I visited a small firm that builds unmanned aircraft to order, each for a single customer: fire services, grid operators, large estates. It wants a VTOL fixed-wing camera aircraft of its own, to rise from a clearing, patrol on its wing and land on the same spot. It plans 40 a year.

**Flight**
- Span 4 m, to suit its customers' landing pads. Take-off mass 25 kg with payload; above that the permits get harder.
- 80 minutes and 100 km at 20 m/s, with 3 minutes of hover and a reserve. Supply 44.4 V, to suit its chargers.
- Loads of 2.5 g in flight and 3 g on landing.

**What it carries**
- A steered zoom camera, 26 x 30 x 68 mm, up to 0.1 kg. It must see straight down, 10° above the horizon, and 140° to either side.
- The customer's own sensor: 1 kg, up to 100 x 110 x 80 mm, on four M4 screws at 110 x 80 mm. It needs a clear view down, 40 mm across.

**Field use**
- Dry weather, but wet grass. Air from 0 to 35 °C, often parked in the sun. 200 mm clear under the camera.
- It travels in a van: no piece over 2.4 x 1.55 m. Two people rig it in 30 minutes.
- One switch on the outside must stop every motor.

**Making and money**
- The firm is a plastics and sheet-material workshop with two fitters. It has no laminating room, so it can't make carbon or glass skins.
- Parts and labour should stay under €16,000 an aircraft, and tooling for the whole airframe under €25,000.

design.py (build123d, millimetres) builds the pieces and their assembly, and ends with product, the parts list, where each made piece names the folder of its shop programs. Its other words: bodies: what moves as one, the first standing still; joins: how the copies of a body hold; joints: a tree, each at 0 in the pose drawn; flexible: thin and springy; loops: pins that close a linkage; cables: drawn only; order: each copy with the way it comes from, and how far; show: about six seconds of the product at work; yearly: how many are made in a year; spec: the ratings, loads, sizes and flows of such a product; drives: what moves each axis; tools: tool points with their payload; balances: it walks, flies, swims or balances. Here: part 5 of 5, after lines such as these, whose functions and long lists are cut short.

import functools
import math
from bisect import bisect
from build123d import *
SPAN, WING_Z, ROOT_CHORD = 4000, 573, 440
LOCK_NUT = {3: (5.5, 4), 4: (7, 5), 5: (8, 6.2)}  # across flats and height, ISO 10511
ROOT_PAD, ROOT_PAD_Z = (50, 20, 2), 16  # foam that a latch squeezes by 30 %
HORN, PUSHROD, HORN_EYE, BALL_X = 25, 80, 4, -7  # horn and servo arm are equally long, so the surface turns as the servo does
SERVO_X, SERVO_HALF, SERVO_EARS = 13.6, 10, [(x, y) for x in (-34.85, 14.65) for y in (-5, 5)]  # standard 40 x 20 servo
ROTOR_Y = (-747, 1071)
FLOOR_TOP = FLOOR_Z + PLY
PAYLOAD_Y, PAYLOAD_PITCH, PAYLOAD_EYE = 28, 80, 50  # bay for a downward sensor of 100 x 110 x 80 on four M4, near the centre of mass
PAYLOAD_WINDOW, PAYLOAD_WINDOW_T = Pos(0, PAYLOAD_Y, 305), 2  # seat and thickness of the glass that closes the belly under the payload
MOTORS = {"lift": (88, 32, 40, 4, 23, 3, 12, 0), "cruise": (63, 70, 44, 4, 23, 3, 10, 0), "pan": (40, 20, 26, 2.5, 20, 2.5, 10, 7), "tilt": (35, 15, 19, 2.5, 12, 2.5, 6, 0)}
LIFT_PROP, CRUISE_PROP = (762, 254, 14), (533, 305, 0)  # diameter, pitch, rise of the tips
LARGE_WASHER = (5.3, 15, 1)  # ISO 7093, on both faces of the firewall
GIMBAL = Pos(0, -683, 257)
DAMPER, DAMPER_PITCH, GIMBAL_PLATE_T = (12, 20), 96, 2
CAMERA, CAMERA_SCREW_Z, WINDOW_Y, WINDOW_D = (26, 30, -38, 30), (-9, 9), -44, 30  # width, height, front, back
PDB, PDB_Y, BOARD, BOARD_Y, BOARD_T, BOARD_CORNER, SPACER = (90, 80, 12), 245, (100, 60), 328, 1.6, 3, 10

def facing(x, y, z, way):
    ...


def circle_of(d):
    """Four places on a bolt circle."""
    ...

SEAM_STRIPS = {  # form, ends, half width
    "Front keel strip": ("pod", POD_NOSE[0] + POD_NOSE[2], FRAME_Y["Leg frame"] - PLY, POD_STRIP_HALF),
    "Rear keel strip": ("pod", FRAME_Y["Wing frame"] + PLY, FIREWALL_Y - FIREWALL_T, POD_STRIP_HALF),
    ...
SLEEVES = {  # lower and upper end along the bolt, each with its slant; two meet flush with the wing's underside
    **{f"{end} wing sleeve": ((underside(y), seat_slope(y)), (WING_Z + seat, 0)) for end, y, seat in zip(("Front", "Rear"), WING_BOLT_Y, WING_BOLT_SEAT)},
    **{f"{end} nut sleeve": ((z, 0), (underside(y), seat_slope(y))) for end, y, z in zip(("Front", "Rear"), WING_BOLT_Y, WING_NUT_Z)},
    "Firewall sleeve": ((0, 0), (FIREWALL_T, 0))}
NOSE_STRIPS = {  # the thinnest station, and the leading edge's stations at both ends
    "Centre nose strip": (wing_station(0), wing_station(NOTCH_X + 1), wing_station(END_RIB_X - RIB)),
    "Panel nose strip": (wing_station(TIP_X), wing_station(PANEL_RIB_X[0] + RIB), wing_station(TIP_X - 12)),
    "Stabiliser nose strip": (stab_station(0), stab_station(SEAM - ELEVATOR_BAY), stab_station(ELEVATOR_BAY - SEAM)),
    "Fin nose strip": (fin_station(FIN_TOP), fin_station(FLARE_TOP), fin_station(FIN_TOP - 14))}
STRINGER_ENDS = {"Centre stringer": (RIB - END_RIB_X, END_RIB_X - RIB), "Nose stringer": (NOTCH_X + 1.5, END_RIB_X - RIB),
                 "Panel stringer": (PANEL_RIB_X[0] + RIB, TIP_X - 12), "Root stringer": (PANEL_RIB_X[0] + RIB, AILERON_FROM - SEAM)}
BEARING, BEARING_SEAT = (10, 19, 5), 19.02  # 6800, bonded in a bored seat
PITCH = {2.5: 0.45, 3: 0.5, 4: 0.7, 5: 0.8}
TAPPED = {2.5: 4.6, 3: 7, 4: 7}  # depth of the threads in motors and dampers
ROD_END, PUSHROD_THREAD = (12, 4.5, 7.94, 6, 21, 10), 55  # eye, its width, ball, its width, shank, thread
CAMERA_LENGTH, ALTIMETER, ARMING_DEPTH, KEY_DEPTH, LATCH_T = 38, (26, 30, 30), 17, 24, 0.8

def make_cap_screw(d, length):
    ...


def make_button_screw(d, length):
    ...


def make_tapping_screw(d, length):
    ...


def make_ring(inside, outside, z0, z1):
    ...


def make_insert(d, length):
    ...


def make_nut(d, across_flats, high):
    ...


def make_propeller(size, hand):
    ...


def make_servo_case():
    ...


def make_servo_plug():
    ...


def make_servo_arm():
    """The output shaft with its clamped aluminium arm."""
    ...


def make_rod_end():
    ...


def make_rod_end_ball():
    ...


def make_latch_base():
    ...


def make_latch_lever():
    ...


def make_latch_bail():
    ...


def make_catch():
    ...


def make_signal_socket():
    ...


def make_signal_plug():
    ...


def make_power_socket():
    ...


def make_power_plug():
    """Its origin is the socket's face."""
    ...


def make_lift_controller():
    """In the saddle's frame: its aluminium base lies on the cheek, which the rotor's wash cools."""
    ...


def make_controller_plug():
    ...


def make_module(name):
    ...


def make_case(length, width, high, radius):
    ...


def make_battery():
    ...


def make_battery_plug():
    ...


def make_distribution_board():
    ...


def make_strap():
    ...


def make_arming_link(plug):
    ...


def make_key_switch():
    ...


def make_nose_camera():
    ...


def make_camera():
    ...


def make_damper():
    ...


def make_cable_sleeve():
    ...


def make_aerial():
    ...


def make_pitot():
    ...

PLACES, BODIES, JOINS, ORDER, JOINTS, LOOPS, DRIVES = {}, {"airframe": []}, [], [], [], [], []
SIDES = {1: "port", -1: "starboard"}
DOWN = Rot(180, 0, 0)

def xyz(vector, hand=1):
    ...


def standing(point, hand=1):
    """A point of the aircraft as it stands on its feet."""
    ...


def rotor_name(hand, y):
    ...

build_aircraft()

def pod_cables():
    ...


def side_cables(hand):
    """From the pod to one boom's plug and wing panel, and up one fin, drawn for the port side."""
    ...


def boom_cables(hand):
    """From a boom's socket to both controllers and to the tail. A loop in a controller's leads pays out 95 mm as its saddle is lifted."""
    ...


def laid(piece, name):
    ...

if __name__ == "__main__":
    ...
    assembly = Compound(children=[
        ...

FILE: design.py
        *laid(make_propeller(LIFT_PROP, -1), "Right lift propeller"),  # Right lift propeller
        *laid(make_propeller(CRUISE_PROP, 1), "Pusher propeller"),  # Pusher propeller
        *laid(make_servo_case(), "Servo case"),  # Servo case
        *laid(make_servo_arm(), "Servo arm"),  # Servo arm
        *laid(make_servo_case(), "Elevator servo case"),  # Elevator servo case
        *laid(make_servo_arm(), "Elevator servo arm"),  # Elevator servo arm
        *laid(make_servo_plug(), "Servo plug"),  # Servo plug
        *laid(make_rod_end(), "Rod end"),  # Rod end
        *laid(make_rod_end_ball(), "Rod end ball"),  # Rod end ball
        *laid(make_latch_base(), "Latch base"),  # Latch base
        *laid(make_latch_lever(), "Latch lever"),  # Latch lever
        *laid(make_latch_bail(), "Latch bail"),  # Latch bail
        *laid(make_catch(), "Catch"),  # Catch
        *laid(make_signal_socket(), "Signal socket"),  # Signal socket
        *laid(make_signal_plug(), "Signal plug"),  # Signal plug
        *laid(make_distribution_board(), "Distribution board"),  # Distribution board
        *laid(make_key_switch(), "Key switch"),  # Key switch
        *laid(make_nose_camera(), "Nose camera"),  # Nose camera
        *laid(make_camera(), "Camera"),  # Camera
        *laid(make_damper(), "Damper"),  # Damper
        *laid(make_cable_sleeve(), "Cable sleeve"),  # Cable sleeve
        *laid(make_aerial(), "Aerial"),  # Aerial
        *laid(make_battery(), "Battery"),  # Battery
        *laid(make_battery_plug(), "Battery plug"),  # Battery plug
        *laid(make_pitot(), "Pitot tube"),  # Pitot tube
        *laid(make_nut(12, 15, 2.5), "Key switch nut"),  # Key switch nut
        *laid(make_strap(), "Battery strap"),  # Battery strap
        *laid(make_power_socket(), "Boom socket"),  # Boom socket
        *laid(make_power_plug(), "Boom plug"),  # Boom plug
        *laid(make_power_socket(), "Wing socket"),  # Wing socket
        *laid(make_power_plug(), "Wing plug"),  # Wing plug
        *laid(make_arming_link(False), "Arming socket"),  # Arming socket
        *laid(make_arming_link(True), "Arming plug"),  # Arming plug
        *laid(make_module("Autopilot"), "Autopilot"),  # Autopilot
        *laid(make_module("Servo regulator"), "Servo regulator"),  # Servo regulator
        *laid(make_module("Telemetry radio"), "Telemetry radio"),  # Telemetry radio
        *laid(make_module("Control receiver"), "Control receiver"),  # Control receiver
        *laid(make_module("Airspeed sensor"), "Airspeed sensor"),  # Airspeed sensor
        *laid(make_module("Cruise controller"), "Cruise controller"),  # Cruise controller
        *laid(make_module("Main fuse"), "Main fuse"),  # Main fuse
        *laid(make_module("Gimbal controller"), "Gimbal controller"),  # Gimbal controller
        *laid(make_module("Satellite receiver"), "Satellite receiver"),  # Satellite receiver
        *laid(make_lift_controller(), "Lift controller"),  # Lift controller
        *laid(make_controller_plug(), "Controller plug"),  # Controller plug
        *laid(make_case(*ROOT_PAD, 0.2), "Root pad"),  # Root pad
        *laid(make_case(*ALTIMETER, 1), "Altimeter"),  # Altimeter
        *laid(make_case(80, 40, 4, 0.5), "Autopilot pad"),  # Autopilot pad
        *laid(make_ring(0, WINDOW_D, 0, 2), "Window"),  # Window
        *laid(make_ring(0, PAYLOAD_EYE, 0, PAYLOAD_WINDOW_T), "Payload window"),  # Payload window
        *laid(make_ring(3, 6, 0, SPACER), "Spacer"),  # Spacer
        *laid(make_ring(0, 3, -PUSHROD_THREAD, 0), "Pushrod"),  # Pushrod
        *laid(make_ring(BEARING[0], 12.9, 0, BEARING[2]), "Bearing inner ring"),  # Bearing inner ring
        *laid(make_ring(13, BEARING[1], 0, BEARING[2]), "Bearing outer ring"),  # Bearing outer ring
        *laid(make_cap_screw(2.5, 6), "Cap screw M2.5x6"),  # Cap screw M2.5x6
        *laid(make_cap_screw(2.5, 8), "Cap screw M2.5x8"),  # Cap screw M2.5x8
        *laid(make_cap_screw(3, 6), "Cap screw M3x6"),  # Cap screw M3x6
        *laid(make_cap_screw(3, 8), "Cap screw M3x8"),  # Cap screw M3x8
        *laid(make_cap_screw(3, 10), "Cap screw M3x10"),  # Cap screw M3x10
        *laid(make_cap_screw(3, 18), "Cap screw M3x18"),  # Cap screw M3x18
        *laid(make_cap_screw(3, 20), "Cap screw M3x20"),  # Cap screw M3x20
        *laid(make_cap_screw(4, 8), "Cap screw M4x8"),  # Cap screw M4x8
        *laid(make_cap_screw(4, 14), "Cap screw M4x14"),  # Cap screw M4x14
        *laid(make_cap_screw(4, 20), "Cap screw M4x20"),  # Cap screw M4x20
        *laid(make_cap_screw(5, 16), "Cap screw M5x16"),  # Cap screw M5x16
        *laid(make_cap_screw(5, 20), "Cap screw M5x20"),  # Cap screw M5x20
        *laid(make_cap_screw(5, 25), "Cap screw M5x25"),  # Cap screw M5x25
        *laid(make_cap_screw(5, 35), "Cap screw M5x35"),  # Cap screw M5x35
        *laid(make_cap_screw(5, 70), "Cap screw M5x70"),  # Cap screw M5x70
        *laid(make_button_screw(3, 8), "Button screw M3x8"),  # Button screw M3x8
        *laid(make_button_screw(4, 25), "Button screw M4x25"),  # Button screw M4x25
        *laid(make_tapping_screw(2.2, 6.5), "Tapping screw 2.2x6.5"),  # Tapping screw 2.2x6.5
        *laid(make_tapping_screw(2.2, 9.5), "Tapping screw 2.2x9.5"),  # Tapping screw 2.2x9.5
        *laid(make_tapping_screw(2.9, 9.5), "Tapping screw 2.9x9.5"),  # Tapping screw 2.9x9.5
        *laid(make_insert(3, 5), "Insert M3x5"),  # Insert M3x5
        *laid(make_insert(4, 6), "Insert M4x6"),  # Insert M4x6
        *laid(make_insert(4, 8), "Insert M4x8"),  # Insert M4x8
        *laid(make_insert(5, 8), "Insert M5x8"),  # Insert M5x8
        *laid(make_nut(3, 5.5, 1.5), "Thin nut M3"),  # Thin nut M3
        *laid(make_nut(3, *LOCK_NUT[3]), "Lock nut M3"),  # Lock nut M3
        *laid(make_nut(4, *LOCK_NUT[4]), "Lock nut M4"),  # Lock nut M4
        *laid(make_nut(5, *LOCK_NUT[5]), "Lock nut M5"),  # Lock nut M5
        *laid(make_ring(5.3, 10, 0, 1), "Washer M5"),  # Washer M5
        *laid(make_ring(*LARGE_WASHER[:2], 0, LARGE_WASHER[2]), "Large washer M5"),  # Large washer M5
    ])


# ---------------------------------------------------------------- product
GREY, BLACK = "#b6b9c1 paint", "black paint"
STANDARDS = {"Cap screw": "ISO4762", "Button screw": "ISO7380", "Tapping screw": "TAPPING", "Insert": "INSERT", "Thin nut": "ISO4035", "Lock nut": "ISO10511", "Washer": "ISO7089"}
MOTOR_NAMES = {  # name, grams of stator and rotor
    "lift": ("brushless outrunner motor 8014, 110 KV, 44 V, 57 A, with two ball bearings", 240, 150),
    "cruise": ("brushless outrunner motor 5345, 170 KV, 44 V, 72 A, with two ball bearings", 450, 280),
    "pan": ("brushless gimbal motor 3506, hollow shaft, 12 V, 1.5 A peak, with ball bearings and magnetic encoder", 42, 28),
    "tilt": ("brushless gimbal motor 2804, 12 V, 1.2 A peak, with ball bearings and magnetic encoder", 25, 17)}
SERVO_NAME = "digital wing servo 40 x 20, metal gears, for up to 8.4 V; at 6.8 V 2.6 A and 2 N m; with socket and 25 mm arm"
ELEVATOR_SERVO_NAME = "brushless digital servo 40 x 20, steel gears, for up to 8.4 V; at 6.8 V 4 A and 4 N m; with socket and 25 mm arm"
ROD_END_NAME = "female rod end M3, right-hand, bore 3, 2.4 kN"
LATCH_NAME, KEY_NAME = "toggle latch 40 x 15, wire bail, zinc steel, 200 N", "key switch M12, 60 V 1 A, key withdrawn"
CONNECTOR_NAME = "keyed blind-mate connector pair with floating insert, 4 x 60 A, 2 x 20 A and 6 signal pins"
ARMING_NAME = "anti-spark arming socket with removable loop plug, 60 V 300 A"


def made(material, finish, *names):
    return {name: {"folder": name.lower().replace(" ", "_"), "material": material, "finish": finish} for name in names}


def bought(name, material, finish, grams, threads=()):
    return {"bought": name, "material": material, "finish": finish, "grams": grams, **({"threads": list(threads)} if threads else {})}


def electronics(name, grams, finish="black plastic"):
    return bought(name, "circuit board in a plastic case", finish, grams)


def tapped(place, d, depth, pitch=None, male=False):
    """A thread from a place against its Z."""
    return {"male": male, "d": d, "pitch": pitch or PITCH[d], "from": xyz(place.position), "to": xyz((place * Pos(0, 0, -depth)).position)}


def motor_pieces(kind):
    (name, stator, rotor), (_, high, base, foot, top, thread, _, _) = MOTOR_NAMES[kind], MOTORS[kind]
    return {f"{kind.capitalize()} motor stator": bought(name, "steel, copper and aluminium", BLACK, stator, [tapped(p * DOWN, foot, TAPPED[foot]) for p in circle_of(base)]),
            f"{kind.capitalize()} motor rotor": bought(name, "steel, magnets and aluminium", BLACK, rotor, [tapped(Pos(0, 0, high) * p, thread, TAPPED[thread]) for p in circle_of(top)])}


LIFT_TURNS = {rotor_name(hand, y): math.copysign(1, hand * y) for hand in SIDES for y in ROTOR_Y}

product = {
    "name": "VTOL fixed-wing camera aircraft, 4 m span",
    "yearly": 40,
    "pieces": {
        **made("ASA", GREY, "Port pod shell", "Starboard pod shell", "Hatch", "Upper centre skin", "Upper stabiliser skin", "Lower centre skin", "Lower stabiliser skin",
               "Port upper panel skin", "Port lower panel skin", "Port outer fin skin", "Port inner fin skin", "Starboard upper panel skin", "Starboard lower panel skin",
               "Starboard outer fin skin", "Starboard inner fin skin", "Aileron", "Elevator", "Rudder", "Left boom shell", "Left tail boom shell", "Right boom shell",
               "Right tail boom shell", "Port hatch lip", "Starboard hatch lip", "Hatch arch"),
        **made("ASA", "white plastic", *SEAM_STRIPS, *NOSE_STRIPS, "Elevator cove channel", "Rudder cove channel"),
        **made("spruce", "spruce", *STRINGER_ENDS),
        **made("plywood", "plywood", "Nose frame", "Camera frame", "Battery frame", "Hatch frame", "Wing frame", "Firewall", "Battery floor", "Avionics floor",
               "Centre rib", "Centre end rib", "Panel rib 1", "Panel rib 2", "Panel rib 3", "Panel rib 4", "Panel rib 5", "Panel rib 6", "Boom rib", "Tail boom rib",
               "Tail plug rib", "Lower fin rib", "Middle fin rib", "Upper fin rib", "Stabiliser rib", "Stabiliser bay rib", "Leg frame", "Cowl frame", "Aileron servo rib",
               "Aileron web", "Receiver shelf"),
        **made("PA12", "white plastic", "Wing seat", "Front leg hardpoint", "Front pylon", "Rear leg hardpoint", "Rear pylon", "Nose mount", "Hatch tongue",
               "Switch bridge", "Wing hardpoint", "Latch pad", "Catch pad", "Port fin socket", "Starboard fin socket", "Servo frame", "Nut bar",
               "Plug hanger", "Socket stand", "Square tube nose", "Round tube nose", "Window frame"),
        **made("PA12", GREY, "Port wing tip", "Port tail corner", "Starboard wing tip", "Starboard tail corner", "Servo tray A", "Servo tray B", "Saddle former",
               "Tail former", "Stabiliser end", "Aileron rib", "Tail flap rib", "Rudder end rib"),
        **made("PA12", BLACK, "Front leg pad", "Rear leg pad", "Altimeter housing", "Aileron horn", "Tail horn", "Gimbal yoke", "Camera ball", "Ball cap"),
        **made("aluminium 7075-T6", "aluminium", "Centre spar", "Spar liner", "Centre rear spar", "Panel spar", "Panel rear spar", "Boom tube", "Tail tube", "Stabiliser spar",
               "Fin spar", "Aileron hinge rod", "Elevator hinge rod", "Rudder hinge rod"),
        **made("aluminium 7075-T6", BLACK, "Leg bow"),
        **made("aluminium 5052-H32", BLACK, "Saddle"),
        **made("aluminium 6061-T6", BLACK, "Tilt axle"),
        **made("aluminium 6061-T6", "aluminium", "Motor standoff", "Motor plate", "Gimbal plate", *SLEEVES),
        **made("aluminium 6063-T6", "aluminium", "Battery stop"),
        **made("FR4", "green plastic", "Power board"),
        **made("foam", "black rubber", "Spray filter"),
        **{name: {"bought": f"{STANDARDS[kind]} {size}"} for name in PLACES for kind, _, size in [name.rpartition(" ")] if kind in STANDARDS},
        **{name: piece for kind in MOTORS for name, piece in motor_pieces(kind).items()},
        "Left lift propeller": bought("carbon propeller 30 x 10, counter-clockwise", "carbon fibre", "black plastic", 105),
        "Right lift propeller": bought("carbon propeller 30 x 10, clockwise", "carbon fibre", "black plastic", 105),
        "Pusher propeller": bought("carbon pusher propeller 21 x 12", "carbon fibre", "black plastic", 75),
        "Servo case": bought(SERVO_NAME, "pa6, glass-filled", "black plastic", 58.8),
        "Servo arm": bought(SERVO_NAME, "aluminium", BLACK, 3.2, [tapped(Pos(HORN, 0, SERVO_X + HORN_EYE), 3, 3.4)]),
        "Elevator servo case": bought(ELEVATOR_SERVO_NAME, "aluminium", BLACK, 76.8),
        "Elevator servo arm": bought(ELEVATOR_SERVO_NAME, "aluminium", BLACK, 3.2, [tapped(Pos(HORN, 0, SERVO_X + HORN_EYE), 3, 3.4)]),
        "Servo plug": bought("keyed plug, 3 pins, 5 A", "nylon and brass", "black plastic", 0.6),
        "Large washer M5": bought("large washer ISO 7093 M5, 5.3 x 15 x 1", "zinc steel", "zinc steel", 1.2),
        "Rod end": bought(ROD_END_NAME, "zinc steel", "zinc steel", 4.5, [tapped(Pos(0, 0, -ROD_END[4]) * DOWN, 3, ROD_END[5])]),
        "Rod end ball": bought(ROD_END_NAME, "bearing steel", "chrome", 1.5),
        "Pushrod": {"bought": f"ROD M3x{PUSHROD_THREAD}"},
        "Bearing inner ring": {"bought": "BEARING 6800"},
        "Bearing outer ring": {"bought": "BEARING 6800"},
        **{f"Latch {part}": bought(LATCH_NAME, "zinc steel", "zinc steel", grams) for part, grams in (("base", 1.8), ("lever", 2.5), ("bail", 1.1))},
        "Catch": bought("catch plate for toggle latch 40, 15 wide, zinc steel, 250 N", "zinc steel", "zinc steel", 1.1),
        "Spacer": bought("aluminium round spacer M3 x 10, threaded, outside 6", "aluminium", "aluminium", 0.6, [tapped(Pos(0, 0, SPACER), 3, SPACER)]),
        "Damper": bought("rubber buffer mount 12 x 20 M3, two tapped holes", "rubber", "black rubber", 5, [tapped(p, 3, TAPPED[3]) for p in (Pos(0, 0, DAMPER[1]), DOWN)]),
        "Battery": bought("semi-solid lithium pack 12S, 44.4 V, 20 Ah, 10 C peak, with socket, protection board and thermistor", "lithium cells", "#23407a plastic", 3500),
        "Battery plug": bought("keyed battery plug with two sprung pins, 60 V 150 A", "nylon and brass", "yellow plastic", 20),
        "Root pad": bought("self-adhesive foam pad 50 x 20 x 2, EPDM", "foam", "black rubber", 0.3),
        "Battery strap": {**bought("hook-and-loop strap 25 x 650", "nylon webbing", "black fabric", 14), "flexible": True},
        "Arming socket": bought(ARMING_NAME, "nylon and brass", "yellow plastic", 22),
        "Arming plug": bought(ARMING_NAME, "nylon and brass", "red plastic", 20),
        "Key switch": bought(KEY_NAME, "zinc", "chrome", 16, [tapped(Pos(), 12, 12, 0.75, True)]),
        "Key switch nut": bought(KEY_NAME, "brass", "chrome", 2, [tapped(Pos(0, 0, 2.5), 12, 2.5, 0.75)]),
        **{f"{joint} socket": bought(CONNECTOR_NAME, "nylon and brass", "black plastic", 22) for joint in ("Wing", "Boom")},
        **{f"{joint} plug": bought(CONNECTOR_NAME, "nylon and brass", "yellow plastic", 24) for joint in ("Wing", "Boom")},
        "Signal socket": bought("keyed blind-mate socket with floating insert, 6 pins, 5 A", "nylon and brass", "green plastic", 3),
        "Signal plug": bought("keyed blind-mate plug, 6 pins, 5 A", "nylon and brass", "green plastic", 3),
        "Distribution board": electronics("power distribution board 60 V 300 A with current sensor, cut-off and 58 V branch fuses: 4 x 60 A, 80 A, 2 x 10 A", 150),
        "Main fuse": bought("two-way fuse holder with common stud and two 150 A 58 V bolt-down fuses", "nylon and copper", "black plastic", 70),
        "Lift controller": bought("brushless speed controller 12S 80 A with active brake, on an aluminium heat spreader", "circuit board in an aluminium case", BLACK, 65),
        "Controller plug": bought("keyed plug, 2 x 60 A and 2 signal pins", "nylon and brass", "yellow plastic", 5),
        "Cruise controller": electronics("brushless speed controller 12S 80 A with active brake", 110),
        "Servo regulator": electronics("servo regulator 60 V to 8 V 20 A, with a separate output of 5 V 3 A", 55),
        "Autopilot": electronics("civil autopilot 5 V 0.8 A with two supply inputs, inertial sensors, barometer and geofence", 75),
        "Autopilot pad": bought("self-adhesive damping pad 80 x 40 x 4", "foam", "black rubber", 3),
        "Satellite receiver": electronics("satellite receiver with compass 5 V 0.2 A", 50, "white plastic"),
        "Telemetry radio": electronics("telemetry and video radio with video encoder 5 V 1 A", 35),
        "Control receiver": electronics("radio control receiver 5 V 0.1 A", 12),
        "Airspeed sensor": electronics("differential pressure sensor 5 V", 8),
        "Altimeter": electronics("laser altimeter 5 V 0.15 A", 22),
        "Gimbal controller": electronics("two-axis gimbal controller with video switch 12 V 3 A", 30),
        "Nose camera": electronics("pilot's bullet camera 24 x 38, 12 V 0.15 A", 25),
        "Camera": bought("zoom camera block 12 V 0.3 A with inertial sensor", "aluminium and glass", "black plastic", 85,
                         [tapped(facing(0, CAMERA[3], z, (0, 1, 0)), 2.5, TAPPED[2.5]) for z in CAMERA_SCREW_Z]),
        "Cable sleeve": bought("rubber cable sleeve with collar, for a 6 mm hole, bore 4", "rubber", "black rubber", 0.3),
        "Window": bought("optical window 30 x 2", "glass", "clear", 3.5),
        "Payload window": bought("optical window 50 x 2", "glass", "clear", 9.8),
        "Aerial": bought("stub aerial 2.4 GHz, 10 x 28", "plastic and brass", "grey plastic", 6),
        "Pitot tube": bought("pitot-static tube 6 x 90", "aluminium", "aluminium", 9)},
    "bodies": BODIES,
    "joins": JOINS,
    "joints": JOINTS,
    "loops": LOOPS,
    "drives": DRIVES,
    # The gimbal carries a camera block of up to 0.1 kg. The payload bay takes a further 1 kg, which looks down through a window in the belly.
    "tools": [{"on": "Camera ball-1", "at": standing(GIMBAL.position), "payload_kg": 0.1}, {"on": "Battery floor-1", "at": standing(Vector(0, PAYLOAD_Y, FLOOR_TOP + 40)), "payload_kg": 1}],
    "balances": True,
    # Main rail, 44.4 V, 228 A at full lift, when the autopilot idles the pusher, 100 A in the hover: two packs, a plug and a 150 A fuse each, then together through the arming plug to the distribution
    #   board; the minus leads go straight to the board. There every branch has a fuse for its wire: 60 and 80 A for 12 AWG, 10 A for 16 AWG.
    #   Four lift controllers (57 A each) by 12 AWG pairs through wing plug, boom plug and controller plug; the cruise controller (72 A); three phase leads to
    #   each motor. In the hover a lift controller loses 25 W into its saddle, which the rotor's wash keeps within 25 K of the air.
    #   Stop: the key switch, or the pilot's stop command through the autopilot, opens the board's cut-off to all five; servos and autopilot stay powered.
    # Servo rail, 8 V, 20 A: from the servo regulator a 16 AWG pair to each side, through wing and boom as far as the tail's plug; 20 AWG on to the servos.
    #   With elevator (4 A) and rudder (2.6 A) stalled together, the elevator's servo keeps 6.9 V. All command signals come from the autopilot in cables of their own.
    # Avionics rail, 5 V, 3 A: the power board to the autopilot's first input, and the servo regulator's 5 V output to its second; the autopilot feeds satellite
    #   receiver, both radios, airspeed sensor and altimeter (2.3 A in all).
    # Camera rail, 12 V, 4 A, on a fuse of its own: power board to the gimbal controller (3.2 A peak), which drives the pan and tilt motors, reads their encoders
    #   and feeds both cameras; and to the payload's socket (0.8 A), which the autopilot triggers.
    # Video: both cameras to the gimbal controller's switch, and from there to the radio's encoder.
    "cables": [*pod_cables(), *(cable for hand in SIDES for cable in (*side_cables(hand), *boom_cables(hand)))],
    "order": ORDER,
    "show": [
        {"move": {"port aileron": 20, "starboard aileron": 20, "elevator": 25, "port rudder": 25, "starboard rudder": 25, "camera tilt": -60}, "seconds": 0.8},
        {"move": {"port aileron": -20, "starboard aileron": -20, "elevator": -25, "port rudder": -25, "starboard rudder": -25, "camera pan": 90}, "seconds": 1},
        {"move": {"port aileron": 0, "starboard aileron": 0, "elevator": 0, "port rudder": 0, "starboard rudder": 0, **{name: 360 * way for name, way in LIFT_TURNS.items()}}, "seconds": 1},
        {"move": {**{name: 1440 * way for name, way in LIFT_TURNS.items()}, "pusher": -720, "camera pan": -90}, "seconds": 1.8, "steady": True},
        {"move": {"pusher": -2160, "camera pan": 0, "camera tilt": 0}, "seconds": 1.4, "steady": True}],
    # It flies in dry weather: hatch, panel seams and servo covers have no seals, and spray that gets in leaves by the drains.
    "spec": {"grams": 25000, "size": [SPAN, None, None], "volts": 44.4}}
